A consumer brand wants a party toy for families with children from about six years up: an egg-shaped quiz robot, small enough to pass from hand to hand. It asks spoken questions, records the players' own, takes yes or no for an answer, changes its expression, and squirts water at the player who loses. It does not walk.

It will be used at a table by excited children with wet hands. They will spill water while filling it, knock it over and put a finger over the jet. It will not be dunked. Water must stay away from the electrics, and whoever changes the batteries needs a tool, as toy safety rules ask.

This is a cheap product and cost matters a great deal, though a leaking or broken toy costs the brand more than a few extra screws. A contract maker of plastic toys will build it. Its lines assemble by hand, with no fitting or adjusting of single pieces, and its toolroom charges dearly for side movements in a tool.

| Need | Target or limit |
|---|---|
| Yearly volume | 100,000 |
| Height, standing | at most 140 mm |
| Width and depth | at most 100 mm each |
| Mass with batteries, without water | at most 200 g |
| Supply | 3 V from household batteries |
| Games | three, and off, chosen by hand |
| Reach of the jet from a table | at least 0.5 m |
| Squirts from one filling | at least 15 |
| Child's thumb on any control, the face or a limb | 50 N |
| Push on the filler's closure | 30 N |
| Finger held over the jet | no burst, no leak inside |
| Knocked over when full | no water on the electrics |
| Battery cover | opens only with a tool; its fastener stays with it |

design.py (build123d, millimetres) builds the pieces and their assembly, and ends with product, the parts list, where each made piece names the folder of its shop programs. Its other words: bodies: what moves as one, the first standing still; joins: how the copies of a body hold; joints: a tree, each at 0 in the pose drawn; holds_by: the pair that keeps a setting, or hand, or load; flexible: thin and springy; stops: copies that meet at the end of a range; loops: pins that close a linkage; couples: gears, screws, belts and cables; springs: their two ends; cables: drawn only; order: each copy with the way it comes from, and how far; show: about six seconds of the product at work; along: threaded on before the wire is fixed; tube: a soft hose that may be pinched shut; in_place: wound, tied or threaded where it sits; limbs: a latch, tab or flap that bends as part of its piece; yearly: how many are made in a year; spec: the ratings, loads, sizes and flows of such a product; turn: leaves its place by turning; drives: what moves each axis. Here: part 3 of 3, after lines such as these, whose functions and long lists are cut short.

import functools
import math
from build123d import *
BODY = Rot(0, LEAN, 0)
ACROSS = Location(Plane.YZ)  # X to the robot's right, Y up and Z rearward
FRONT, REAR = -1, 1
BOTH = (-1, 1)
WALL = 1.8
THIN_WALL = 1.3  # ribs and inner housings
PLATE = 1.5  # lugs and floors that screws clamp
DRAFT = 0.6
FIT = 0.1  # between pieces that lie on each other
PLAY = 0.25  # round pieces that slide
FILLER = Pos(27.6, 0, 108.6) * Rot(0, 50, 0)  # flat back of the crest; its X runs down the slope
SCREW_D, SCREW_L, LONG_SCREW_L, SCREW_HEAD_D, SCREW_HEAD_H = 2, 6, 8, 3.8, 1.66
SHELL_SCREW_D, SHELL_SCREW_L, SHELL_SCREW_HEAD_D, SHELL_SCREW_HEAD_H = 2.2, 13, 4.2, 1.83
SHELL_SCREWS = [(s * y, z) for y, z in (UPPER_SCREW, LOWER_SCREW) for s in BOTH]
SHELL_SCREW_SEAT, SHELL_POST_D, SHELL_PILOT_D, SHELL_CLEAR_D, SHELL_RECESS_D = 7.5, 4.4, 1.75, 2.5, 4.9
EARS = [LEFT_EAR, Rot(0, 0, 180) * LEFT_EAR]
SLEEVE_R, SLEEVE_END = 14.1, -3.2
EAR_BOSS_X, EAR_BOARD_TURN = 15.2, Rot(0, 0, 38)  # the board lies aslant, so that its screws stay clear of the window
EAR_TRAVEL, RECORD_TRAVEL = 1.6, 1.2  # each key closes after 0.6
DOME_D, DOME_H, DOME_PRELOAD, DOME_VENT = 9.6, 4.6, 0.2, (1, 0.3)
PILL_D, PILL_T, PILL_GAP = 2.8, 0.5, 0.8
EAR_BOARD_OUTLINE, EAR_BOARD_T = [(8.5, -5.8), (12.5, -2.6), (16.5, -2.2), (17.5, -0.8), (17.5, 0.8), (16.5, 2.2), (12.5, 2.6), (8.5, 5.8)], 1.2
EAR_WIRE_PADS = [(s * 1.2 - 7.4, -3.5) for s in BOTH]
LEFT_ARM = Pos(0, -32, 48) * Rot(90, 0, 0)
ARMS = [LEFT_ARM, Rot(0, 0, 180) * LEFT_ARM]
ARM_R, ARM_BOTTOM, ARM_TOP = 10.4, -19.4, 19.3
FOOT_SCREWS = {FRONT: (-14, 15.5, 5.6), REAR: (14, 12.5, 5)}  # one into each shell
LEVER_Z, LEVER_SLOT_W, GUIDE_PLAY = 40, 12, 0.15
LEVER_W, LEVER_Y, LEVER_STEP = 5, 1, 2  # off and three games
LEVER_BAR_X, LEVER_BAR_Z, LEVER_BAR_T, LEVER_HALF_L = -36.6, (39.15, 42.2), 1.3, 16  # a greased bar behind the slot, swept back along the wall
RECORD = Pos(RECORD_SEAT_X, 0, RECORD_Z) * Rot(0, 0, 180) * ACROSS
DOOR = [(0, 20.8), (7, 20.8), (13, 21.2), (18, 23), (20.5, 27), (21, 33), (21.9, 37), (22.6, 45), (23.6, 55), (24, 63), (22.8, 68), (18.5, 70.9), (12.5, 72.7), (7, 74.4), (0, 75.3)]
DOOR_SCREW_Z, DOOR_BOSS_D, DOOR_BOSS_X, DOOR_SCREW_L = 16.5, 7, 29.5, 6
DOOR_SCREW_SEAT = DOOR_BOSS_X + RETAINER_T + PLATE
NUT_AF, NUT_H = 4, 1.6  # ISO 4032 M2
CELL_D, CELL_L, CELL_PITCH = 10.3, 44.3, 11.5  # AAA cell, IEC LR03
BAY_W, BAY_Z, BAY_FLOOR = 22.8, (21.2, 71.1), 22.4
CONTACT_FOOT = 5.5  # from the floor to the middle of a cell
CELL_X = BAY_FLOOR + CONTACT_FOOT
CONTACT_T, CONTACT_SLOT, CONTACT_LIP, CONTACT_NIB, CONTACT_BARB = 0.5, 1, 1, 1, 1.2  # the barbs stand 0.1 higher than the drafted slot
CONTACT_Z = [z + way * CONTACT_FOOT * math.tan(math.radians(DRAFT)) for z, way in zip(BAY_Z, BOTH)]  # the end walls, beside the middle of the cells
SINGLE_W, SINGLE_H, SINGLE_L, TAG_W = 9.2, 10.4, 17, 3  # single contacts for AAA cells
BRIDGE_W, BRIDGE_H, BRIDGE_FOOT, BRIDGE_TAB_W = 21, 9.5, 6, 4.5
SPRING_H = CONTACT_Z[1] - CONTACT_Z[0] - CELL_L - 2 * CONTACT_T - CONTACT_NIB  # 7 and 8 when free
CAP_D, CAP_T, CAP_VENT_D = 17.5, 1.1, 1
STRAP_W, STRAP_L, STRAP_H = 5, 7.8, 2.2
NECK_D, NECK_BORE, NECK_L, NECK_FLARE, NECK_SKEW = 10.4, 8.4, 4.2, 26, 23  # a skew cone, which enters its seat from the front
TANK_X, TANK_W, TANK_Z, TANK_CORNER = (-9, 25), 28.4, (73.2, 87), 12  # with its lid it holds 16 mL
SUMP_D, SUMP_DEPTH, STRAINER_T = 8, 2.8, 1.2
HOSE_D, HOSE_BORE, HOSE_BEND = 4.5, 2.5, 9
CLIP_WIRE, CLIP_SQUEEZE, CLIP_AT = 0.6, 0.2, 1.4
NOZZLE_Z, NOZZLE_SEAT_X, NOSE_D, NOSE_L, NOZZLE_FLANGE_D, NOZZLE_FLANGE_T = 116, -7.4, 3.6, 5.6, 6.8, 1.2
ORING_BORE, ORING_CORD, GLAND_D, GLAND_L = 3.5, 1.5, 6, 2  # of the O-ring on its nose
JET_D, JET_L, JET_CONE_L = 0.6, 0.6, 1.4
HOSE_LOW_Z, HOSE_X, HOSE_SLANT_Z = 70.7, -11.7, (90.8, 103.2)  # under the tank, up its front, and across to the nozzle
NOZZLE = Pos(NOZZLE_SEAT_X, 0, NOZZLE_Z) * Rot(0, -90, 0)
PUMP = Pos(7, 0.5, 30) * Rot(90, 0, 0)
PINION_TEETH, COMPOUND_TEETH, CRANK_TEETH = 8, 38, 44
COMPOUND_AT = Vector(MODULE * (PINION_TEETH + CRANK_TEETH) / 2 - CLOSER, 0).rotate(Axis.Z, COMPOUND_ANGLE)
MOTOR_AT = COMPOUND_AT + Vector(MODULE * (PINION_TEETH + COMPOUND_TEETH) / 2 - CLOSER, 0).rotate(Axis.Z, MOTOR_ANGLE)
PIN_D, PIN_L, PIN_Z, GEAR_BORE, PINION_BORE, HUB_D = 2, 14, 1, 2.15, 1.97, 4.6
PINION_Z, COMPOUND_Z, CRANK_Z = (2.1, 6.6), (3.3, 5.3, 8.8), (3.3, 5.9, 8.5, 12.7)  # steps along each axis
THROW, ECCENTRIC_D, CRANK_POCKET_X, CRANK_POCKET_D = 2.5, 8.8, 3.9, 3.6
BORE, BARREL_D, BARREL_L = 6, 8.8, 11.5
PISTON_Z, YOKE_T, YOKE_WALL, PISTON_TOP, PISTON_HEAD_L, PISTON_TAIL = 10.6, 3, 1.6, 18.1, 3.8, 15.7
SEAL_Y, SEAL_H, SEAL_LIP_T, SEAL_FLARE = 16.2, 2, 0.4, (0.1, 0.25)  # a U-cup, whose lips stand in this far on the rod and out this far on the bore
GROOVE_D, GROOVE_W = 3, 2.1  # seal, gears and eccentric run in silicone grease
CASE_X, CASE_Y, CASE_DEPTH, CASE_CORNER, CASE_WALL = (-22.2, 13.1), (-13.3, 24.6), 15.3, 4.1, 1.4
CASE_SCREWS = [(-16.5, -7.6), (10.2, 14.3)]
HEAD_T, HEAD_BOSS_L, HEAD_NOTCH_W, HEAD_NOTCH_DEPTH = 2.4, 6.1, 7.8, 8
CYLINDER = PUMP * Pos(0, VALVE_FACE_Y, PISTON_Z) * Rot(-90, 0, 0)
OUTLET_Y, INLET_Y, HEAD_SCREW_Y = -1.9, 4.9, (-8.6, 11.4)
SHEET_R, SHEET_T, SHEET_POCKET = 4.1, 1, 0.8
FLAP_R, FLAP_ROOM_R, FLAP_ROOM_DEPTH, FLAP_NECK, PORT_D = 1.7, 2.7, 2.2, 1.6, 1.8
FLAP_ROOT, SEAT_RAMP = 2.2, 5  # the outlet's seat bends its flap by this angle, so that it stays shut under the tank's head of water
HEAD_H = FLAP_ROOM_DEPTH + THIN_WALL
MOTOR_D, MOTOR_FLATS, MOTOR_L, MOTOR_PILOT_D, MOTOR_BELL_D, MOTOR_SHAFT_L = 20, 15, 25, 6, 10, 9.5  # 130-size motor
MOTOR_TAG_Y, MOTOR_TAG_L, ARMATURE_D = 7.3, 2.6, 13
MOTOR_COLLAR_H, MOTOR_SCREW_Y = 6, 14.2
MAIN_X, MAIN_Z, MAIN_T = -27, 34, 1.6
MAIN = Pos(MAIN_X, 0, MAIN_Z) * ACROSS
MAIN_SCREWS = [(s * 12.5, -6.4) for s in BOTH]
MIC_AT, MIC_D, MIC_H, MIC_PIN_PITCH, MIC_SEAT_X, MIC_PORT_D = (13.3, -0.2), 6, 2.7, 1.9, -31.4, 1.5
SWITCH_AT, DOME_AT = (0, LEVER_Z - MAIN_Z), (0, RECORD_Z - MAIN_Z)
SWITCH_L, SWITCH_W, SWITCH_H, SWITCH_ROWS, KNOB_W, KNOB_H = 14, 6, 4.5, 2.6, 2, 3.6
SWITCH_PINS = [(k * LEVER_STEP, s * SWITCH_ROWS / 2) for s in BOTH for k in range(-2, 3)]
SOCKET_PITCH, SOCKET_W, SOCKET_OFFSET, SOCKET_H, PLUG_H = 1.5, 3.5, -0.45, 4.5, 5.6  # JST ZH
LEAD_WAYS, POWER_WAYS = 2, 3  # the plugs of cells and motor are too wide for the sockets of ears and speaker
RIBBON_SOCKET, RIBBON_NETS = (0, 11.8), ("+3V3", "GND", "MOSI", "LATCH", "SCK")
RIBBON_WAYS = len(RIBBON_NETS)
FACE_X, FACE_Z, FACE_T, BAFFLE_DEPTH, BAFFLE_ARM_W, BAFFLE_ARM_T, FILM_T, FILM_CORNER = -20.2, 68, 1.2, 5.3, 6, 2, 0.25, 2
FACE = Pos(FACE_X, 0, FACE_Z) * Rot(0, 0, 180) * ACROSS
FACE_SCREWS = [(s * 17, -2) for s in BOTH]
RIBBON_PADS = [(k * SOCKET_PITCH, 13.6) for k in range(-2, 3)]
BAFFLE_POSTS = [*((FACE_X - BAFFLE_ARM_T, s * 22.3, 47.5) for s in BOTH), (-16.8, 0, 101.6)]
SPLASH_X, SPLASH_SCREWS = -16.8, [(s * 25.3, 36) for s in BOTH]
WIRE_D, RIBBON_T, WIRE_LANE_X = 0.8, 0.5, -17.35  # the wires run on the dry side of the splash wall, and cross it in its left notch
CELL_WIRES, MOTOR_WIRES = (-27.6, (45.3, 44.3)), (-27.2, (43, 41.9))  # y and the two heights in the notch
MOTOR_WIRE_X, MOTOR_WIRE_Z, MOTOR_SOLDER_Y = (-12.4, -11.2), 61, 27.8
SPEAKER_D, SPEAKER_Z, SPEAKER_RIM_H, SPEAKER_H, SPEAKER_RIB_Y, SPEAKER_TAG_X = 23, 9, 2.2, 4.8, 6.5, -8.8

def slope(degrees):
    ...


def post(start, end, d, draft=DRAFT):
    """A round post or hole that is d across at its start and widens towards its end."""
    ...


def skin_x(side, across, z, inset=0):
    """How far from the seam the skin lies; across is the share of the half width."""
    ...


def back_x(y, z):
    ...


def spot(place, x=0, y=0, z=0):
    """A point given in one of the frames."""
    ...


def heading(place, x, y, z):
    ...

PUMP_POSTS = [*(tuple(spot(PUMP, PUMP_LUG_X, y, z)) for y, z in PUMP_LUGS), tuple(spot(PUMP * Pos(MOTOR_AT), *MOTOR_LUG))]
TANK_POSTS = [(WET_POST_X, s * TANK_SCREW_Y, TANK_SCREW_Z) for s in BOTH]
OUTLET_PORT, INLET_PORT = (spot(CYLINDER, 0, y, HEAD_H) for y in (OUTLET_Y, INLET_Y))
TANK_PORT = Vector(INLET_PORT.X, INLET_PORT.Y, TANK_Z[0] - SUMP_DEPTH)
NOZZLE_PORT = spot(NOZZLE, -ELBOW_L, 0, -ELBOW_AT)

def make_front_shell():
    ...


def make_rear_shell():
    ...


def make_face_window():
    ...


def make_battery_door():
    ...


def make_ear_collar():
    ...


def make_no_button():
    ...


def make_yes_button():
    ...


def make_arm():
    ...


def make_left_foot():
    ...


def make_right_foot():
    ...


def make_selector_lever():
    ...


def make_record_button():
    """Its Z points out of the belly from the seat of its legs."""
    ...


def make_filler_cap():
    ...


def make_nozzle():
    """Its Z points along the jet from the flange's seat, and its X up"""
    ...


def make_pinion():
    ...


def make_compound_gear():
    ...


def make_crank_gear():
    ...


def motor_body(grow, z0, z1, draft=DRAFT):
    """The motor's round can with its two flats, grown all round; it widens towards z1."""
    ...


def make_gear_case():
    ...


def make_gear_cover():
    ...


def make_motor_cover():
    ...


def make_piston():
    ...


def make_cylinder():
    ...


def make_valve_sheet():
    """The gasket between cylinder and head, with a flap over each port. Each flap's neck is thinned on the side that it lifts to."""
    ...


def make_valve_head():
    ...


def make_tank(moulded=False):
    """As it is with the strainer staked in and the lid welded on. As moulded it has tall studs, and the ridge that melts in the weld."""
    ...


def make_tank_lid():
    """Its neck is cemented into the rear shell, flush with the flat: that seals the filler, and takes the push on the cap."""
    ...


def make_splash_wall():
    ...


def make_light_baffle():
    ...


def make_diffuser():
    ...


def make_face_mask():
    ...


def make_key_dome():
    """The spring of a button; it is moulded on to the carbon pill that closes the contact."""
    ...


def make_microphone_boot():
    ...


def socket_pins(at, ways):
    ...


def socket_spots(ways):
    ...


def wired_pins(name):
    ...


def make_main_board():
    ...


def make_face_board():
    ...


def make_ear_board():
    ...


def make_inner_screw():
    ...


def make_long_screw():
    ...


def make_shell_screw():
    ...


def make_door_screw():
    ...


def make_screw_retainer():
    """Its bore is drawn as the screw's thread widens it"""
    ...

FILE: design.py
def make_door_nut():
    with BuildPart() as nut:
        with BuildSketch():
            RegularPolygon(NUT_AF / 2, 6, major_radius=False)
            Circle(SCREW_D / 2, mode=Mode.SUBTRACT)
        extrude(amount=NUT_H)
    return nut.part


def make_gear_pin():
    with BuildPart() as pin:
        Cylinder(PIN_D / 2, PIN_L, align=(Align.CENTER, Align.CENTER, Align.MIN))
        chamfer(pin.edges().filter_by(GeomType.CIRCLE), 0.2)
    return pin.part


def make_piston_seal():
    """A U-cup as it is when free; its lips point along Z, to the water. Only they touch, so it drags with under 1 N."""
    rod, bore, top = GROOVE_D / 2, BORE / 2, SEAL_H / 2
    inner, outer = rod - SEAL_FLARE[0], bore + SEAL_FLARE[1]
    with BuildPart() as seal:
        with BuildSketch(Plane.XZ):
            Polygon((rod, -top), (bore - FIT, -top), (bore - FIT, -FIT), (outer, top - 2 * FIT), (outer - 2 * FIT, top), (outer - SEAL_LIP_T, top), (bore - FIT - SEAL_LIP_T, -FIT),
                    (rod + SEAL_LIP_T, -FIT), (inner + SEAL_LIP_T, top), (rod, top), (inner, top - 2 * FIT), (rod, -FIT), align=None)
        revolve(axis=Axis.Z)
    return seal.part


def make_nozzle_o_ring():
    with BuildPart() as o_ring:
        Torus((ORING_BORE + ORING_CORD) / 2, ORING_CORD / 2)
    return o_ring.part


def make_motor():
    with BuildPart() as can:
        add(motor_body(0, -MOTOR_L, 0, 0))
        add([post((0, 0, 0), (0, 0, 1.6), MOTOR_PILOT_D, 0), post((0, 0, -MOTOR_L), (0, 0, -MOTOR_L - 2), MOTOR_BELL_D, 0)])
        with Locations(*((0, s * MOTOR_TAG_Y, -MOTOR_L) for s in BOTH)):
            Box(1.8, 0.4, MOTOR_TAG_L, align=(Align.CENTER, Align.CENTER, Align.MAX))
        add([post((0, 0, -MOTOR_L - 2), (0, 0, 2), PIN_D + 0.06, 0), post((0, 0, -2.7), (0, 0, -18.3), ARMATURE_D + 0.6, 0)], mode=Mode.SUBTRACT)
    return can.part


def make_motor_rotor():
    """The knurl of its shaft, which bites into the pinion, is left out"""
    with BuildPart() as rotor:
        add([post((0, 0, -MOTOR_L - 1.5), (0, 0, MOTOR_SHAFT_L), PIN_D, 0), post((0, 0, -3), (0, 0, -18), ARMATURE_D, 0)])
    return rotor.part


def make_key_pill():
    """It lies where it does in its dome."""
    with BuildPart() as pill:
        with BuildSketch(Plane.XY.offset(PILL_GAP)):
            Circle(PILL_D / 2)
        extrude(amount=PILL_T)
    return pill.part


def make_strainer():
    """Its fine mesh is drawn as seven holes"""
    with BuildPart() as strainer:
        with BuildSketch():
            Circle(SUMP_D / 2)
            Circle(0.8, mode=Mode.SUBTRACT)
            with PolarLocations(2.2, 6):
                Circle(0.8, mode=Mode.SUBTRACT)
        extrude(amount=STRAINER_T)
    return strainer.part


def hose(*corners):
    with BuildPart() as tube:
        with BuildLine() as path:
            FilletPolyline(*corners, radius=HOSE_BEND) if len(corners) > 2 else Line(*corners)
        with BuildSketch(Plane(corners[0], z_dir=Vector(corners[1]) - Vector(corners[0]))):
            Circle(HOSE_D / 2)
            Circle(HOSE_BORE / 2, mode=Mode.SUBTRACT)
        sweep(path=path.line)
    return tube.part


def make_inlet_hose():
    return hose(INLET_PORT + (0, 0, PLAY), TANK_PORT - (0, 0, PLAY))


def make_outlet_hose():
    x, y, _ = OUTLET_PORT
    low, high = HOSE_SLANT_Z
    return hose(OUTLET_PORT + (0, 0, PLAY), (x, y, HOSE_LOW_Z), (HOSE_X, y, HOSE_LOW_Z), (HOSE_X, y, low), (NOZZLE_PORT.X, 0, high), NOZZLE_PORT - (0, 0, PLAY))


def make_hose_clip():
    """A turn of spring wire with two ears to open it by; the turn is drawn as a ring"""
    r = (HOSE_D - CLIP_SQUEEZE + CLIP_WIRE) / 2
    with BuildPart() as clip:
        Torus(r, CLIP_WIRE / 2)
        with PolarLocations(r, 2, start_angle=-30, angular_range=60, endpoint=True):
            add(post((0, 0, 0), (2.2, 0, 0), CLIP_WIRE - FIT, 0))
    return clip.part


def make_cell():
    with BuildPart() as cell:
        Cylinder(CELL_D / 2, CELL_L - 1.2, align=(Align.CENTER, Align.CENTER, Align.MIN))
        chamfer(cell.edges().filter_by(GeomType.CIRCLE), 0.4)
        Cylinder(3.7 / 2, CELL_L, align=(Align.CENTER, Align.CENTER, Align.MIN))
    return cell.part


def contact(outline, nibs, springs):
    """A plate for AAA cells, with X out of the bay and Z towards the cells. Its barbs bite into the bay's lips; its coil spring is drawn as a cone, as it is squeezed"""
    with BuildPart() as plate:
        extrude(outline, amount=CONTACT_T, dir=(0, 0, 1))
        edge = outline.bounding_box().max.Y
        with BuildSketch(Plane.XZ):
            Polygon((-1.5, CONTACT_T), (1, CONTACT_T), (1, CONTACT_BARB), (0.5, CONTACT_BARB), align=None)
        barb = extrude(amount=0.5, both=True, mode=Mode.PRIVATE)
        with Locations(*((0, s * (edge - 0.5)) for s in BOTH)):
            add(barb)
        for y in nibs:
            add(Solid.make_cone(2.5, 1.5, CONTACT_NIB, Plane((0, y, CONTACT_T))))
        for y in springs:
            with BuildSketch(Plane.XZ.shift_origin((0, 0, CONTACT_T))):
                Polygon((2.5, 0), (3.1, 0), (2.1, SPRING_H), (1.5, SPRING_H), align=None)
            add(revolve(axis=Axis.Z, mode=Mode.PRIVATE).translate((0, y, 0)))
    return plate.part


def single_outline():
    with BuildSketch() as outline:
        with Locations((-CONTACT_FOOT, 0)):
            RectangleRounded(SINGLE_H, SINGLE_W, 0.6, align=(Align.MIN, Align.CENTER))
        with Locations((SINGLE_H - CONTACT_FOOT - SINGLE_L, 0)):
            SlotOverall(SINGLE_L - 2, TAG_W, align=(Align.MIN, Align.CENTER))
            with Locations((TAG_W / 2, 0)):
                Circle(0.65, mode=Mode.SUBTRACT)
    return outline.sketch


def make_plus_contact():
    return contact(single_outline(), [0], [])


def make_minus_contact():
    return contact(single_outline(), [], [0])

def make_bridge_contact():
    with BuildSketch() as outline:
        with Locations((-BRIDGE_FOOT, 0)):
            RectangleRounded(BRIDGE_H, BRIDGE_W, 0.6, align=(Align.MIN, Align.CENTER))
            Rectangle(5.5, 1.8, align=(Align.MIN, Align.CENTER), mode=Mode.SUBTRACT)
            with Locations(*((0, s * CELL_PITCH / 2) for s in BOTH)):
                Rectangle(1.5, BRIDGE_TAB_W, align=(Align.MAX, Align.CENTER))
    return contact(outline.sketch, [-CELL_PITCH / 2], [CELL_PITCH / 2])


def leads(spots, d, length):
    return [post((x, y, 0), (x, y, -length), d, 0) for x, y in spots]


def make_slide_switch():
    with BuildPart() as switch:
        Box(SWITCH_L, SWITCH_W, SWITCH_H, align=(Align.CENTER, Align.CENTER, Align.MIN))
        with Locations((0, 0, 1.5)):
            Box(SWITCH_L - 1, SWITCH_W - 1, SWITCH_H - 2, align=(Align.CENTER, Align.CENTER, Align.MIN), mode=Mode.SUBTRACT)
            Box(KNOB_W + 3 * LEVER_STEP + FIT, KNOB_W + FIT, SWITCH_H, align=(Align.CENTER, Align.CENTER, Align.MIN), mode=Mode.SUBTRACT)
        add(leads(SWITCH_PINS, 0.6, MAIN_T + 1))
    return switch.part


def make_switch_slider():
    with BuildPart() as slider:
        with Locations((0, 0, 1.5 + FIT / 2)):
            Box(SWITCH_L - 3 * LEVER_STEP - 1.2, SWITCH_W - 1 - FIT, SWITCH_H - 2 - FIT, align=(Align.CENTER, Align.CENTER, Align.MIN))
            Box(KNOB_W, KNOB_W, SWITCH_H + KNOB_H - 1.5, align=(Align.CENTER, Align.CENTER, Align.MIN))
    return slider.part


def make_microphone():
    with BuildPart() as capsule:
        Cylinder(MIC_D / 2, MIC_H, align=(Align.CENTER, Align.CENTER, Align.MIN))
        add(leads([(s * MIC_PIN_PITCH / 2, 0) for s in BOTH], 0.6, MAIN_T + 1))
    return capsule.part


def make_speaker():
    r = SPEAKER_D / 2
    with BuildPart() as speaker:
        with BuildSketch(Plane.XZ):
            Polygon((0, 0.5), (3.5, 1.4), (r - 1.2, 0.5), (r - 1.2, 0), (r, 0), (r, SPEAKER_RIM_H), (6.5, SPEAKER_RIM_H), (6, SPEAKER_H), (0, SPEAKER_H), align=None)
        revolve(axis=Axis.Z)
        with Locations((SPEAKER_TAG_X, 0, SPEAKER_RIM_H)):
            Box(3, 6, 0.8, align=(Align.CENTER, Align.CENTER, Align.MIN))
    return speaker.part


def plug_body(ways, grow, top):
    """The part of a JST ZH plug that enters its socket, with the ribs that key it."""
    length = (ways - 1) * SOCKET_PITCH + 2
    with BuildPart() as body:
        with BuildSketch(Plane.XY.offset(1.2)):
            with Locations((0, SOCKET_OFFSET - 0.2)):
                Rectangle(length + 2 * grow, 2.1 + 2 * grow)
            with Locations((0, SOCKET_OFFSET + 1)):
                Rectangle(length - 1.6 + 2 * grow, 0.7 + 2 * grow)
        extrude(amount=top - 1.2)
    return body.part


def socket(ways):
    with BuildPart() as header:
        with Locations((0, SOCKET_OFFSET)):
            Box((ways - 1) * SOCKET_PITCH + 3, SOCKET_W, SOCKET_H, align=(Align.CENTER, Align.CENTER, Align.MIN))
        add(plug_body(ways, -0.01, SOCKET_H), mode=Mode.SUBTRACT)
        add(leads(socket_pins((0, 0), ways), 0.5, MAIN_T + 1))
    return header.part


def make_lead_socket():
    return socket(LEAD_WAYS)


def make_power_socket():
    return socket(POWER_WAYS)


def make_ribbon_socket():
    return socket(RIBBON_WAYS)


def make_lead_plug():
    return plug_body(LEAD_WAYS, 0, PLUG_H)


def make_power_plug():
    return plug_body(POWER_WAYS, 0, PLUG_H)


def make_ribbon_plug():
    return plug_body(RIBBON_WAYS, 0, PLUG_H)


# ---- Where the pieces lie, in the frame of the floor
TURNED = Rot(180, 0, 0)
REARWARD = Rot(0, -90, 0)  # a screw that is driven from the front
IN_EAR = [BODY * ear for ear in EARS]
ON_EAR_BOARD = [ear * EAR_BOARD_TURN * Pos(0, 0, SLEEVE_END) for ear in IN_EAR]
IN_PUMP, IN_CYLINDER, IN_FILLER, IN_FACE = BODY * PUMP, BODY * CYLINDER, BODY * FILLER, BODY * FACE
IN_MOTOR, IN_COMPOUND = IN_PUMP * Pos(MOTOR_AT), IN_PUMP * Pos(COMPOUND_AT)
ON_MAIN, UNDER_MAIN = BODY * MAIN * Pos(0, 0, MAIN_T), BODY * MAIN * Rot(0, 180, 0)
DOME_SEATS = [*ON_EAR_BOARD, UNDER_MAIN * Pos(*DOME_AT)]
IN_BAY = [BODY * Pos(CELL_X, 0, CONTACT_Z[0]), BODY * Pos(CELL_X, 0, CONTACT_Z[1]) * TURNED]  # at its lower and its upper end wall
ON_BAY_WALL = [end * Rot(0, DRAFT, 0) for end in IN_BAY]

if __name__ == "__main__":
    screw, pin, arm, collar, key_dome, cell = make_inner_screw(), make_gear_pin(), make_arm(), make_ear_collar(), make_key_dome(), make_cell()
    shell_screw, long_screw, clip, pill = make_shell_screw(), make_long_screw(), make_hose_clip(), make_key_pill()
    ear_board, lead_socket, lead_plug = make_ear_board(), make_lead_socket(), make_lead_plug()
    power_socket, power_plug = make_power_socket(), make_power_plug()
    assembly = Compound(children=[
        BODY * make_front_shell(),  # Front shell-1
        BODY * make_rear_shell(),  # Rear shell-1
        *[BODY * Pos(SHELL_SCREW_SEAT, y, z) * ACROSS * shell_screw for y, z in SHELL_SCREWS],  # Shell screw
        BODY * make_face_window(),  # Face window-1
        *[BODY * place * arm for place in ARMS],  # Arm
        Pos() * make_left_foot(),  # Left foot-1
        Pos() * make_right_foot(),  # Right foot-1
        *[BODY * Pos(x, s * y, z) * TURNED * long_screw for x, y, z in FOOT_SCREWS.values() for s in BOTH],  # Foot screw
        *[ear * collar for ear in IN_EAR],  # Ear collar
        IN_EAR[0] * make_no_button(),  # No button-1
        IN_EAR[1] * make_yes_button(),  # Yes button-1
        *[place * Pos(0, 0, -EAR_BOARD_T) * ear_board for place in ON_EAR_BOARD],  # Ear board
        *[place * Pos(s * EAR_BOSS_X, 0, -EAR_BOARD_T) * TURNED * screw for place in ON_EAR_BOARD for s in BOTH],  # Ear screw
        *[place * key_dome for place in DOME_SEATS],  # Key dome
        *[place * pill for place in DOME_SEATS],  # Key pill
        BODY * RECORD * make_record_button(),  # Record button-1
        BODY * Pos(0, LEVER_Y, 0) * make_selector_lever(),  # Selector lever-1
        BODY * MAIN * make_main_board(),  # Main board-1
        *[ON_MAIN * Pos(*at) * screw for at in MAIN_SCREWS],  # Main board screw
        UNDER_MAIN * Pos(*SWITCH_AT) * make_slide_switch(),  # Slide switch-1
        UNDER_MAIN * Pos(*SWITCH_AT) * Pos(-LEVER_Y, 0) * make_switch_slider(),  # Switch slider-1
        UNDER_MAIN * Pos(-MIC_AT[0], MIC_AT[1]) * make_microphone(),  # Microphone-1
        UNDER_MAIN * Pos(-MIC_AT[0], MIC_AT[1]) * make_microphone_boot(),  # Microphone boot-1
        *[ON_MAIN * Pos(*at) * lead_socket for at in socket_spots(LEAD_WAYS)],  # Lead socket
        *[ON_MAIN * Pos(*at) * lead_plug for at in socket_spots(LEAD_WAYS)],  # Lead plug
        *[ON_MAIN * Pos(*at) * power_socket for at in socket_spots(POWER_WAYS)],  # Power socket
        *[ON_MAIN * Pos(*at) * power_plug for at in socket_spots(POWER_WAYS)],  # Power plug
        ON_MAIN * Pos(*RIBBON_SOCKET) * make_ribbon_socket(),  # Ribbon socket-1
        ON_MAIN * Pos(*RIBBON_SOCKET) * make_ribbon_plug(),  # Ribbon plug-1
        IN_FACE * make_light_baffle(),  # Light baffle-1
        *[BODY * Pos(x + BAFFLE_ARM_T, y, z) * ACROSS * screw for x, y, z in BAFFLE_POSTS],  # Baffle screw
        IN_FACE * Pos(0, 0, BAFFLE_DEPTH) * make_diffuser(),  # Diffuser-1
        IN_FACE * Pos(0, 0, BAFFLE_DEPTH + FILM_T) * make_face_mask(),  # Face mask-1
        IN_FACE * Pos(0, 0, -FACE_T) * make_face_board(),  # Face board-1
        *[IN_FACE * Pos(*at, -FACE_T) * TURNED * screw for at in FACE_SCREWS],  # Face board screw
        BODY * Pos(SPLASH_X, 0, 0) * ACROSS * make_splash_wall(),  # Splash wall-1
        *[BODY * Pos(SPLASH_X + THIN_WALL, y, z) * ACROSS * screw for y, z in SPLASH_SCREWS],  # Splash wall screw
        BODY * Pos(0, 0, SPEAKER_Z) * make_speaker(),  # Speaker-1
        IN_PUMP * make_gear_case(),  # Gear case-1
        IN_PUMP * make_gear_cover(),  # Gear cover-1
        *[IN_PUMP * Pos(*at, CASE_DEPTH + PLATE) * screw for at in CASE_SCREWS],  # Gear cover screw
        *[place * Pos(0, 0, PIN_Z) * pin for place in (IN_PUMP, IN_COMPOUND)],  # Gear pin
        IN_MOTOR * make_motor(),  # Motor-1
        IN_MOTOR * make_motor_rotor(),  # Motor rotor-1
        IN_MOTOR * make_motor_cover(),  # Motor cover-1
        *[IN_MOTOR * Pos(0, s * MOTOR_SCREW_Y, -MOTOR_COLLAR_H - PLATE) * TURNED * screw for s in BOTH],  # Motor cover screw
        IN_MOTOR * Pos(0, 0, PINION_Z[0]) * make_pinion(),  # Pinion-1
        IN_COMPOUND * make_compound_gear(),  # Compound gear-1
        IN_PUMP * make_crank_gear(),  # Crank gear-1
        IN_PUMP * Pos(0, 0, PISTON_Z) * make_piston(),  # Piston-1
        IN_PUMP * Pos(0, SEAL_Y, PISTON_Z) * Rot(-90, 0, 0) * make_piston_seal(),  # Piston seal-1
        IN_CYLINDER * make_cylinder(),  # Cylinder-1
        IN_CYLINDER * Pos(0, 0, -SHEET_POCKET / 2) * make_valve_sheet(),  # Valve sheet-1
        IN_CYLINDER * make_valve_head(),  # Valve head-1
        *[IN_CYLINDER * Pos(0, y, HEAD_T) * long_screw for y in HEAD_SCREW_Y],  # Valve head screw
        *[BODY * Pos(x - PLATE, y, z) * REARWARD * screw for x, y, z in PUMP_POSTS],  # Pump screw
        BODY * make_tank(),  # Tank-1
        IN_FILLER * make_tank_lid(),  # Tank lid-1
        *[BODY * Pos(x - PLATE, y, z) * REARWARD * screw for x, y, z in TANK_POSTS],  # Tank screw
        BODY * Pos(TANK_PORT.X, TANK_PORT.Y, TANK_Z[0] + THIN_WALL - STRAINER_T) * make_strainer(),  # Strainer-1
        BODY * make_inlet_hose(),  # Inlet hose-1
        BODY * make_outlet_hose(),  # Outlet hose-1
        *[place * clip for place in (IN_CYLINDER * Pos(0, OUTLET_Y, HEAD_H + CLIP_AT), BODY * Pos(NOZZLE_PORT) * Pos(0, 0, -CLIP_AT))],  # Hose clip
        BODY * NOZZLE * make_nozzle(),  # Nozzle-1
        BODY * NOZZLE * Pos(0, 0, GLAND_L / 2) * make_nozzle_o_ring(),  # Nozzle O-ring-1
        IN_FILLER * make_filler_cap(),  # Filler cap-1
        ON_BAY_WALL[0] * Pos(BRIDGE_FOOT - CONTACT_FOOT, 0, 0) * make_bridge_contact(),  # Bridge contact-1
        ON_BAY_WALL[1] * Pos(0, -CELL_PITCH / 2, 0) * make_plus_contact(),  # Plus contact-1
        ON_BAY_WALL[1] * Pos(0, CELL_PITCH / 2, 0) * make_minus_contact(),  # Minus contact-1
        *[end * Pos(0, CELL_PITCH / 2, CONTACT_T + SPRING_H) * cell for end in IN_BAY],  # Cell
        BODY * make_battery_door(),  # Battery door-1
        BODY * Pos(DOOR_SCREW_SEAT, 0, DOOR_SCREW_Z) * ACROSS * make_door_screw(),  # Door screw-1
        BODY * Pos(DOOR_BOSS_X, 0, DOOR_SCREW_Z) * ACROSS * make_screw_retainer(),  # Screw retainer-1
        BODY * Pos(DOOR_BOSS_X - PLATE - NUT_H, 0, DOOR_SCREW_Z) * ACROSS * make_door_nut(),  # Door nut-1
    ])


def point(place, x=0, y=0, z=0):
    return [round(v, 3) for v in spot(place, x, y, z)]


def way(place, x, y, z):
    return [round(v, 5) for v in heading(place, x, y, z)]


def copies(name, *numbers):
    return [f"{name}-{k}" for k in numbers]


def put(names, place, x, y, z, travel):
    """A step of the assembly: what comes from a direction in one of the frames."""
    return {"put": [names] if isinstance(names, str) else names, "from": way(place, x, y, z), "travel": travel}


def made(name, material, finish, **words):
    return {name: {"folder": name.lower().replace(" ", "_"), "material": material, "finish": finish, **words}}


def key_unit(k):
    return {"group": f"key {k}", "steps": [{"put": [f"Key pill-{k}"]}, put(f"Key dome-{k}", DOME_SEATS[k - 1], 0, 0, 1, 5)]}


def ear_unit(k, button):
    ear = IN_EAR[k - 1]
    return [key_unit(k),
            {"group": f"ear board {k}", "steps": [{"put": [f"Ear board-{k}"]}, put(f"@key {k}", ear, 0, 0, 1, 8)]},
            {"group": f"ear {k}", "steps": [{"put": [f"Ear collar-{k}"]}, put(button, ear, 0, 0, -1, 22), put(f"@ear board {k}", ear, 0, 0, -1, 12),
                                            put(copies("Ear screw", 2 * k - 1, 2 * k), ear, 0, 0, -1, 12)]}]


def wire(colour, corners, d=WIRE_D):
    """A wire from corner to corner in the body's frame, bent to three times its diameter."""
    corners = [Vector(corner) for corner in corners]
    runs = [(b - a).normalized() for a, b in zip(corners, corners[1:])]
    marks = [(corners[0], runs[0])]
    for corner, before, after in zip(corners[1:], runs, runs[1:]):
        back = 3 * d * slope(before.get_angle(after) / 2)
        marks += [(corner - before * back, before), (corner + after * back, after)]
    marks.append((corners[-1], runs[-1]))
    return {"d": d, "finish": f"{colour} rubber", "through": [["body", point(BODY, *at), way(BODY, *run)] for at, run in marks]}


def from_plug(pin):
    y, z = pin[0], MAIN_Z + pin[1] + SOCKET_OFFSET
    return [(MAIN_X + MAIN_T + PLUG_H, y, z), (WIRE_LANE_X, y, z)]


def to_notch(pin, y, z):
    """From a plug down, and up a slant to the splash wall's left notch. Both leads to the rear shell pass here, so the shells open like a book."""
    return [*from_plug(pin), (WIRE_LANE_X, pin[0], z - (pin[0] - y) * slope(18)), (WIRE_LANE_X, y, z)]


def ear_lead(ear, name):
    """Up the back of the face board, and under the ear's board to its pads; a key has no polarity."""
    wires = []
    for colour, pin, pad, under in zip(("yellow", "black"), sorted(wired_pins(name), key=lambda p: -abs(p[0])), EAR_WIRE_PADS, (3, 4.6)):
        end, turn = (spot(ear * EAR_BOARD_TURN, *pad, SLEEVE_END - EAR_BOARD_T - drop) for drop in (0, under))
        wires.append(wire(colour, [*from_plug(pin), (WIRE_LANE_X, 0.88 * pin[0], FACE_Z), (WIRE_LANE_X, turn.Y, turn.Z), turn, end]))
    return wires


def cell_lead():
    """Round the left of the pump, and up to the contacts' tags."""
    tag_x = CELL_X + SINGLE_H - CONTACT_FOOT - SINGLE_L + TAG_W / 2
    notch_y, heights = CELL_WIRES
    wires = []
    for colour, pin, z, side, level in zip(("black", "red"), wired_pins("cells"), heights, BOTH, (63, 61.4)):
        y = side * CELL_PITCH / 2
        wires.append(wire(colour, [*to_notch(pin, notch_y, z), (-8, notch_y, z), (tag_x, -22, level), (tag_x, y, level), (tag_x, y, BAY_Z[1] - CONTACT_T)]))
    return wires


def motor_lead():
    """Over the pump, and down to the motor's tags."""
    notch_y, heights = MOTOR_WIRES
    wires = []
    for colour, pin, z, x, side in zip(("blue", "red"), wired_pins("motor"), heights, MOTOR_WIRE_X, BOTH):
        tag = spot(PUMP * Pos(MOTOR_AT), -0.9, side * MOTOR_TAG_Y)
        over = [(x, notch_y, z), (x, -19, MOTOR_WIRE_Z), (x, MOTOR_SOLDER_Y, MOTOR_WIRE_Z)]
        down = [(x, MOTOR_SOLDER_Y, tag.Z)] if side < 0 else []
        wires.append(wire(colour, [*to_notch(pin, notch_y, z), *over, *down, (tag.X, MOTOR_SOLDER_Y, tag.Z)]))
    return wires


def speaker_lead():
    level = SPEAKER_Z + SPEAKER_RIM_H + 0.5
    return [wire("white", [*from_plug(pin), (WIRE_LANE_X, 1.5 * s, level), (SPEAKER_TAG_X - 1.5, 1.5 * s, level)]) for pin, s in zip(wired_pins("speaker"), BOTH)]


def ribbon():
    level = FACE_Z + RIBBON_PADS[0][1]
    return [wire("grey", [*from_plug(pin), (WIRE_LANE_X, pin[0], level), (FACE_X + FACE_T, pin[0], level)], RIBBON_T) for pin in socket_pins(RIBBON_SOCKET, RIBBON_WAYS)]


RED, WHITE, BLACK, NATURAL = "#e0101c plastic", "white plastic", "black plastic", "#ece6d4 plastic"
MOTOR_NAME = "brushed DC motor, 130 size, 3 V, 7200 rpm free, 0.25 A rated, 0.7 A stalled, with a knurled shaft and a 100 nF suppression capacitor"
SWITCH_NAME = "slide switch 2P4T with detents, 2 mm steps, 1 A"
INNER_SCREWS = ["Ear screw", "Main board screw", "Baffle screw", "Face board screw", "Splash wall screw", "Gear cover screw", "Motor cover screw", "Pump screw", "Tank screw"]
FLAPS = {"outlet flap": (OUTLET_Y, 1), "inlet flap": (INLET_Y, -1)}
FLAP_LIFT, CAP_SWING = 20, 110
CAP_ROOT_X = -CAP_D / 2 - 1.5

product = {
    "name": "Quizi water-squirting quiz toy robot",
    "yearly": 100000,
    "pieces": {
        **made("Front shell", "ABS", RED), **made("Rear shell", "ABS", RED), **made("Battery door", "ABS", RED),
        **made("Face window", "PC", "#14141e plastic"),  # smoked, so that the lit face shines through; its finish is as it looks unlit
        **made("Ear collar", "ABS", "#39454d plastic"),
        **made("No button", "ABS", WHITE), **made("Yes button", "ABS", WHITE), **made("Record button", "ABS", WHITE), **made("Selector lever", "acetal (POM)", BLACK),
        **made("Arm", "ABS", WHITE), **made("Left foot", "ABS", WHITE), **made("Right foot", "ABS", WHITE),
        **made("Filler cap", "TPU", "#303336 plastic"), **made("Nozzle", "ABS", WHITE),
        **made("Tank", "ABS", NATURAL, set=True), **made("Tank lid", "ABS", NATURAL), **made("Splash wall", "ABS", NATURAL),
        **made("Gear case", "ABS", BLACK), **made("Gear cover", "ABS", BLACK), **made("Motor cover", "ABS", BLACK),
        **made("Pinion", "acetal (POM)", WHITE), **made("Compound gear", "PA6", NATURAL), **made("Crank gear", "acetal (POM)", WHITE), **made("Piston", "PA6", NATURAL),
        **made("Cylinder", "ABS", WHITE), **made("Valve head", "ABS", WHITE), **made("Valve sheet", "silicone", "#d9822b plastic"),
        **made("Light baffle", "ABS", WHITE), **made("Diffuser", "PET", WHITE), **made("Face mask", "PET", BLACK),
        **made("Key dome", "silicone", "grey plastic"), **made("Microphone boot", "silicone", "black rubber"),
        **made("Main board", "FR4", "green"), **made("Face board", "FR4", "green"), **made("Ear board", "FR4", "green"),
        **{name: {"bought": f"TAPPING {SCREW_D}x{SCREW_L}"} for name in INNER_SCREWS},
        **{name: {"bought": f"TAPPING {SCREW_D}x{LONG_SCREW_L}"} for name in ("Foot screw", "Valve head screw")},
        "Shell screw": {"bought": f"TAPPING {SHELL_SCREW_D}x{SHELL_SCREW_L}"},
        "Door screw": {"bought": f"ISO7045 M{SCREW_D}x{DOOR_SCREW_L}"},
        "Door nut": {"bought": f"ISO4032 M{SCREW_D}"},
        "Screw retainer": {"bought": "nylon retaining washer for M2 screws, 3.8 x 0.5", "finish": WHITE, "material": "PA6", "grams": 0.01},
        "Gear pin": {"bought": f"ISO2338 {PIN_D}x{PIN_L}"},
        "Piston seal": {"bought": f"U-cup piston seal {GROOVE_D} x {BORE} x {SEAL_H}, NBR 70 Shore", "finish": "black rubber", "material": "rubber NBR", "grams": 0.04},
        "Nozzle O-ring": {"bought": f"ORING {ORING_BORE}x{ORING_CORD}", "material": "rubber NBR"},
        "Key pill": {"bought": "conductive carbon pill for keypads 2.8 x 0.5, under 100 ohm", "finish": "black rubber", "material": "silicone", "grams": 0.004},
        "Cell": {"bought": "CELL AAA", "grams": 11.5},
        "Motor": {"bought": MOTOR_NAME, "finish": "zinc steel", "material": "steel", "grams": 11.5},
        "Motor rotor": {"bought": MOTOR_NAME, "finish": "steel", "material": "steel", "grams": 5.5},
        "Slide switch": {"bought": SWITCH_NAME, "finish": "nickel", "material": "steel", "grams": 0.8},
        "Switch slider": {"bought": SWITCH_NAME, "finish": BLACK, "material": "PA6", "grams": 0.1},
        "Microphone": {"bought": "electret microphone 6 x 2.7 with pins, 2 V 0.5 mA", "finish": "aluminium", "material": "aluminium", "grams": 0.2},
        "Speaker": {"bought": "speaker 23 mm with a plastic cone, 8 ohm 0.5 W", "finish": "zinc steel", "material": "steel", "grams": 3.5},
        "Lead socket": {"bought": "JST ZH socket B2B-ZR, 2 ways, 1 A", "finish": NATURAL, "material": "PA6", "grams": 0.08},
        "Lead plug": {"bought": "JST ZH plug ZHR-2, 2 ways, 1 A", "finish": WHITE, "material": "PA6", "grams": 0.06},
        "Power socket": {"bought": "JST ZH socket B3B-ZR, 3 ways, 1 A", "finish": NATURAL, "material": "PA6", "grams": 0.1},
        "Power plug": {"bought": "JST ZH plug ZHR-3, 3 ways, 1 A", "finish": WHITE, "material": "PA6", "grams": 0.08},
        "Ribbon socket": {"bought": "JST ZH socket B5B-ZR, 5 ways, 1 A", "finish": NATURAL, "material": "PA6", "grams": 0.15},
        "Ribbon plug": {"bought": "JST ZH plug ZHR-5, 5 ways, 1 A", "finish": WHITE, "material": "PA6", "grams": 0.12},
        "Strainer": {"bought": "nylon mesh filter disc 8 mm, 0.3 mm mesh", "finish": WHITE, "material": "PA6", "grams": 0.05},
        "Inlet hose": {"bought": "silicone hose 2.5 x 4.5", "finish": "clear", "material": "silicone", "tube": HOSE_D, "grams": 0.2},
        "Outlet hose": {"bought": "silicone hose 2.5 x 4.5", "finish": "clear", "material": "silicone", "tube": HOSE_D, "grams": 0.8},
        "Hose clip": {"bought": "spring wire hose clip for 4.5 mm hose", "finish": "stainless steel", "material": "stainless spring steel 301", "grams": 0.05, "flexible": True},
        "Plus contact": {"bought": "AAA battery contact, button, with solder tag", "finish": "nickel", "material": "spring steel", "grams": 0.5},
        "Minus contact": {"bought": "AAA battery contact, coil spring, with solder tag", "finish": "nickel", "material": "spring steel", "grams": 0.6, "flexible": True},
        "Bridge contact": {"bought": "AAA battery contact, dual, coil spring and button", "finish": "nickel", "material": "spring steel", "grams": 1.1, "flexible": True},
    },
    "bodies": {
        "body": ["Front shell-1"], "no button": ["No button-1"], "yes button": ["Yes button-1"], "record button": ["Record button-1"],
        "selector": ["Selector lever-1", "Switch slider-1"],  # the lever takes the knob along with 0.4 of play
        "crank": ["Crank gear-1"], "compound gear": ["Compound gear-1"],
        "rotor": ["Motor rotor-1", "Pinion-1"], "piston": ["Piston-1", "Piston seal-1"],
    },
    "joins": [
        ["Pinion-1", "Motor rotor-1", "press"],
        ["Tank-1", "Tank lid-1", "weld"],  # ultrasonic
        ["Strainer-1", "Tank-1", "stake"], ["Nozzle-1", "Rear shell-1", "glue"], ["Tank lid-1", "Rear shell-1", "glue"], ["Face window-1", "Front shell-1", "glue"],
        # The hoses are stretched over barbs; they are drawn at their free bore
        ["Inlet hose-1", "Valve head-1", "press"], ["Inlet hose-1", "Tank-1", "press"], ["Outlet hose-1", "Valve head-1", "press"], ["Outlet hose-1", "Nozzle-1", "press"],
        *([f"Hose clip-{k}", "Outlet hose-1", "clamp"] for k in (1, 2)),
        ["Filler cap-1", "Rear shell-1", "press"], ["Door nut-1", "Rear shell-1", "press"], ["Screw retainer-1", "Door screw-1", "press"],
        *([f"{name} contact-1", "Rear shell-1", "press"] for name in ("Plus", "Minus", "Bridge")),
        ["Diffuser-1", "Light baffle-1", "glue"], ["Face mask-1", "Diffuser-1", "glue"],
        *([f"Key dome-{k}", f"Key pill-{k}", "overmould"] for k in (1, 2, 3)),
        ["Key dome-1", "Ear board-1", "press"], ["Key dome-2", "Ear board-2", "press"], ["Key dome-3", "Main board-1", "press"], ["Microphone boot-1", "Microphone-1", "press"],
        *([name, "Main board-1", "solder"] for name in ["Slide switch-1", "Microphone-1", "Ribbon socket-1", *copies("Lead socket", 1, 2, 3), *copies("Power socket", 1, 2)]),
        *([f"Lead plug-{k}", f"Lead socket-{k}", "press"] for k in (1, 2, 3)), ["Ribbon plug-1", "Ribbon socket-1", "press"],
        *([f"Power plug-{k}", f"Power socket-{k}", "press"] for k in (1, 2)),
    ],
    "joints": [
        {"name": "no button", "type": "slide", "on": "body", "moves": "no button", "at": point(IN_EAR[0]), "axis": way(IN_EAR[0], 0, 0, -1), "range": [0, EAR_TRAVEL]},
        {"name": "yes button", "type": "slide", "on": "body", "moves": "yes button", "at": point(IN_EAR[1]), "axis": way(IN_EAR[1], 0, 0, -1), "range": [0, EAR_TRAVEL]},
        {"name": "record button", "type": "slide", "on": "body", "moves": "record button", "at": point(BODY * RECORD), "axis": way(BODY, 1, 0, 0), "range": [0, RECORD_TRAVEL]},
        {"name": "selector", "type": "slide", "on": "body", "moves": "selector", "at": point(BODY, LEVER_BAR_X, LEVER_Y, LEVER_Z), "axis": [0, 1, 0],
         "range": [s * 1.5 * LEVER_STEP - LEVER_Y for s in BOTH], "holds_by": ["Switch slider-1", "Slide switch-1"]},
        {"name": "crank", "type": "hinge", "on": "body", "moves": "crank", "at": point(IN_PUMP, z=CRANK_Z[1]), "axis": way(IN_PUMP, 0, 0, 1)},
        {"name": "compound gear", "type": "hinge", "on": "body", "moves": "compound gear", "at": point(IN_COMPOUND, z=COMPOUND_Z[1]), "axis": way(IN_PUMP, 0, 0, 1)},
        {"name": "rotor", "type": "hinge", "on": "body", "moves": "rotor", "at": point(IN_MOTOR), "axis": way(IN_PUMP, 0, 0, 1)},
        {"name": "piston", "type": "slide", "on": "body", "moves": "piston", "at": point(IN_PUMP, 0, SEAL_Y, PISTON_Z), "axis": way(IN_PUMP, 0, 1, 0), "range": [-THROW, THROW]},
    ],
    "loops": [{"between": ["piston", "crank"], "type": "slot", "at": point(IN_PUMP, THROW, 0, PISTON_Z), "axis": way(IN_PUMP, 0, 0, 1), "along": way(IN_PUMP, 1, 0, 0)}],
    "couples": [{"follows": "compound gear", "drive": "crank", "ratio": -CRANK_TEETH / PINION_TEETH, "between": ["Compound gear-1", "Crank gear-1"]},
                {"follows": "rotor", "drive": "compound gear", "ratio": -COMPOUND_TEETH / PINION_TEETH, "between": ["Pinion-1", "Compound gear-1"]}],
    # The motor gives 0.5 mN m at 5300 rpm and 1.9 mN m stalled; the gears, 26.1 to 1, pass on 80%.
    "drives": [{"joint": "crank", "by": ["Motor-1", "Motor rotor-1"], "rated": 0.01, "peak": 0.04, "speed": 1220}],
    "stops": [
        {"joint": "no button", "at": 0, "between": ["No button-1", "Ear collar-1"]}, {"joint": "no button", "at": EAR_TRAVEL, "between": ["No button-1", "Ear board-1"]},
        {"joint": "yes button", "at": 0, "between": ["Yes button-1", "Ear collar-2"]}, {"joint": "yes button", "at": EAR_TRAVEL, "between": ["Yes button-1", "Ear board-2"]},
        {"joint": "record button", "at": 0, "between": ["Record button-1", "Front shell-1"]}, {"joint": "record button", "at": RECORD_TRAVEL, "between": ["Record button-1", "Main board-1"]},
        *({"joint": "selector", "at": s * 1.5 * LEVER_STEP - LEVER_Y, "between": ["Switch slider-1", "Slide switch-1"]} for s in BOTH),
    ],
    "springs": [{"copy": f"Key dome-{k}", "from": ["body", point(seat)], "to": [button, point(seat, z=DOME_H)]}
                for k, (seat, button) in enumerate(zip(DOME_SEATS, ("no button", "yes button", "record button")), 1)],
    "limbs": [
        *({"name": name, "of": "Valve sheet-1", "box": [[-FLAP_R - FIT, y - FLAP_R - FIT, -SHEET_T], [FLAP_ROOT, y + FLAP_R + FIT, SHEET_T]],
           "at": point(IN_CYLINDER, FLAP_ROOT, y, -SHEET_POCKET / 2), "axis": way(IN_CYLINDER, 0, s, 0), "range": [0, FLAP_LIFT]} for name, (y, s) in FLAPS.items()),
        {"name": "cap", "of": "Filler cap-1", "box": [[CAP_ROOT_X, -CAP_D, -NECK_L], [CAP_D, CAP_D, 2 * STRAP_H]], "at": point(IN_FILLER, CAP_ROOT_X, 0, STRAP_H / 2), "axis": [0, -1, 0], "range": [0, CAP_SWING]},
    ],
    # Supply: 3 V from two AAA cells, 0.5 A in a squirt and 0.95 A with the motor stalled, by the cell lead to the main board's resettable fuse
    # and the selector, which cuts everything. A step-up converter makes 3.3 V for controller, memory, microphone and face, so that the motor cannot reset them.
    # Motor: 0.25 A, 0.7 A stalled; low-side switch AO3400A with a flyback diode, by the motor lead. The controller is to ramp it up, and stop it within two seconds.
    # Speaker: 0.15 A from the PAM8302, by the speaker lead.
    # Ear keys: inputs of the controller, by the ear leads. Face: 70 mA and the shift register's three lines, by the ribbon.
    # The record key and the microphone sit on the main board.
    "cables": [*cell_lead(), *motor_lead(), *speaker_lead(), *ear_lead(EARS[0], "left ear"), *ear_lead(EARS[1], "right ear"), *ribbon()],
    "order": [
        *ear_unit(1, "No button-1"), *ear_unit(2, "Yes button-1"), key_unit(3),
        {"group": "main board", "steps": [
            {"put": ["Main board-1"]}, put(["Ribbon socket-1", *copies("Lead socket", 1, 2, 3), *copies("Power socket", 1, 2)], BODY, 1, 0, 0, 8),
            put(["Slide switch-1", "Switch slider-1"], BODY, -1, 0, 0, 8), put("Microphone-1", BODY, -1, 0, 0, 8), put("@key 3", BODY, -1, 0, 0, 8),
            put("Microphone boot-1", BODY, -1, 0, 0, 10)]},
        {"group": "face", "steps": [
            {"put": ["Light baffle-1"]}, put("Diffuser-1", BODY, -1, 0, 0, 5), put("Face mask-1", BODY, -1, 0, 0, 5), put("Face board-1", BODY, 1, 0, 0, 10),
            put(copies("Face board screw", 1, 2), BODY, 1, 0, 0, 12)]},
        {"group": "piston", "steps": [{"put": ["Piston-1"]}, put("Piston seal-1", BODY, 0, 0, 1, 6)]},
        {"group": "cylinder", "steps": [
            {"put": ["Cylinder-1"]}, put("Valve sheet-1", BODY, 0, 0, 1, 5), put("Valve head-1", BODY, 0, 0, 1, 5), put(copies("Valve head screw", 1, 2), BODY, 0, 0, 1, 16),
            put("@piston", BODY, 0, 0, -1, 12)]},
        {"group": "tank", "steps": [{"put": ["Tank-1"]}, put("Strainer-1", BODY, 0, 0, 1, 18), put("Tank lid-1", BODY, 0, 0, 1, 6)]},
        {"group": "pump", "steps": [
            {"put": ["Gear case-1"]}, put(["Motor-1", "Motor rotor-1"], IN_PUMP, 0, 0, -1, 20), put("Motor cover-1", IN_PUMP, 0, 0, -1, 25),
            put(copies("Motor cover screw", 1, 2), IN_PUMP, 0, 0, -1, 30), put(["Pinion-1", *copies("Gear pin", 1, 2)], IN_PUMP, 0, 0, 1, 18),
            put("Compound gear-1", IN_PUMP, 0, 0, 1, 16), put("Crank gear-1", IN_PUMP, 0, 0, 1, 16), put("@cylinder", IN_PUMP, 0, 0, 1, 22),
            put("Gear cover-1", IN_PUMP, 0, 0, 1, 16), put(copies("Gear cover screw", 1, 2), IN_PUMP, 0, 0, 1, 16),
            put("Inlet hose-1", BODY, 0, 0, 1, 12), put("@tank", BODY, 0, 0, 1, 10)]},
        {"group": "back", "steps": [
            {"put": ["Rear shell-1"]}, put("Door nut-1", BODY, -1, 0, 0, 32), put(["Plus contact-1", "Minus contact-1", "Bridge contact-1"], BODY, 1, 0, 0, 30),
            put("@pump", BODY, -1, 0, 0, 36), put([*copies("Pump screw", 1, 2, 3), *copies("Tank screw", 1, 2)], BODY, -1, 0, 0, 40),
            {"put": ["Filler cap-1"], "in_place": "threaded"}, put("Nozzle-1", BODY, -1, 0, 0, 12), put("Nozzle O-ring-1", BODY, -1, 0, 0, 8),
            # The whole water circuit lies in this shell, and is tested wet before the shells are closed.
            {"put": ["Outlet hose-1"], "in_place": "threaded"}, {"put": copies("Hose clip", 1, 2), "in_place": "opened"}]},
        {"group": "door", "steps": [{"put": ["Battery door-1"]}, put("Screw retainer-1", BODY, -1, 0, 0, 6)]},
        {"put": ["Front shell-1"]},
        {"put": ["Selector lever-1"], "path": [way(BODY, 0, 0, 8.2), way(BODY, 50, 0, 0)]},
        put("Record button-1", BODY, 1, 0, 0, 48),
        put("Face window-1", BODY, 1, 0, 0, 44), put("@main board", BODY, 1, 0, 0, 40), put(copies("Main board screw", 1, 2), BODY, 1, 0, 0, 36),

        put("@face", BODY, 1, 0, 0, 30), put(copies("Baffle screw", 1, 2, 3), BODY, 1, 0, 0, 30),
        put("Speaker-1", BODY, 1, 0, 0, 16), put("@ear 1", BODY, 1, 0, 0, 22), put("@ear 2", BODY, 1, 0, 0, 22),
        put(["Ribbon plug-1", *copies("Lead plug", 1, 2, 3), *copies("Power plug", 1, 2)], BODY, 1, 0, 0, 28),  # the rear shell lies open beside the front one, on its leads
        put("Splash wall-1", BODY, 1, 0, 0, 40), put(copies("Splash wall screw", 1, 2), BODY, 1, 0, 0, 25), put(copies("Arm", 1, 2), BODY, 1, 0, 0, 16),
        put("@back", BODY, 1, 0, 0, 40), put(copies("Shell screw", 1, 2, 3, 4), BODY, 1, 0, 0, 45),
        put(["Left foot-1", "Right foot-1"], BODY, 0, 0, -1, 20), put(copies("Foot screw", 1, 2, 3, 4), BODY, 0, 0, -1, 22),
        put(copies("Cell", 1, 2), BODY, 1, 0, 0, 22),
        {"put": ["@door"], "turn": {"at": point(BODY, back_x(0, DOOR[-1][1]) - WALL, 0, DOOR[-1][1]), "axis": [0, -1, 0], "angle": 10},
         "path": [way(BODY, 2.6, 0, -2.1), way(BODY, 20, 0, 0)]},
        put("Door screw-1", BODY, 1, 0, 0, 18),
    ],
    "show": [
        {"move": {"selector": -LEVER_Y - 1.5 * LEVER_STEP}, "seconds": 0.4}, {"move": {"selector": 1.5 * LEVER_STEP - LEVER_Y}, "seconds": 0.5}, {"light": True, "seconds": 0.4},
        {"move": {"record button": RECORD_TRAVEL}, "seconds": 0.3}, {"move": {"record button": 0}, "seconds": 0.3},
        {"move": {"yes button": EAR_TRAVEL}, "seconds": 0.3}, {"move": {"yes button": 0}, "seconds": 0.3},
        {"move": {"no button": EAR_TRAVEL}, "seconds": 0.3}, {"move": {"no button": 0}, "seconds": 0.3},
        *({"move": {"crank": 90 * k, "inlet flap": FLAP_LIFT * (k % 4 == 2), "outlet flap": FLAP_LIFT * (k % 4 == 0)}, "seconds": 0.14, "steady": True} for k in range(1, 14)),
        {"move": {"cap": CAP_SWING}, "seconds": 0.7}, {"move": {"cap": 0}, "seconds": 0.6},
    ],
    "spec": {
        "size": [None, None, 125],
        "grams": 158,  # an estimate: 135 dry, and two cells
        "volts": 3, "watts": 2.8,  # stalled motor, speaker and face at once
        "flows": [{"of": "water", "bar": 1, "in": point(BODY, TANK_PORT.X, TANK_PORT.Y, TANK_Z[1]), "out": point(BODY * NOZZLE, z=NOSE_L - JET_L / 2),
                   "open": {name: FLAP_LIFT for name in FLAPS}, "shut": {name: 0 for name in FLAPS}, "bore": JET_D}],
        "work": [{"drive": "crank", "by": "motor", "out": "piston", "travel": 2 * THROW, "newtons": 2.5, "rated": 10}],  # 0.5 bar, and the seal's drag
        "loads": [
            *({"joint": f"{name} button", "newtons": 50} for name in ("no", "yes", "record")),  # a child's thumb
            {"on": "Face window-1", "newtons": 50, "way": way(BODY, 1, 0, 0), "at": point(BODY, -skin_x(FRONT, 0, FACE_Z), 0, FACE_Z)},
            {"on": "Arm-1", "newtons": 50, "way": way(BODY * LEFT_ARM, 0, 0, 1), "at": point(BODY * LEFT_ARM, 0, ARM_BOTTOM + ARM_R, ARM_R)},
            {"on": "Tank lid-1", "newtons": 30, "way": way(IN_FILLER, 0, 0, -1), "at": point(IN_FILLER, 0, (NECK_D + NECK_BORE) / 4)},  # the cap is pushed home
            {"in": "Cylinder-1", "bar": 5},  # the motor stalls against a finger on the nozzle
        ],
    },
}
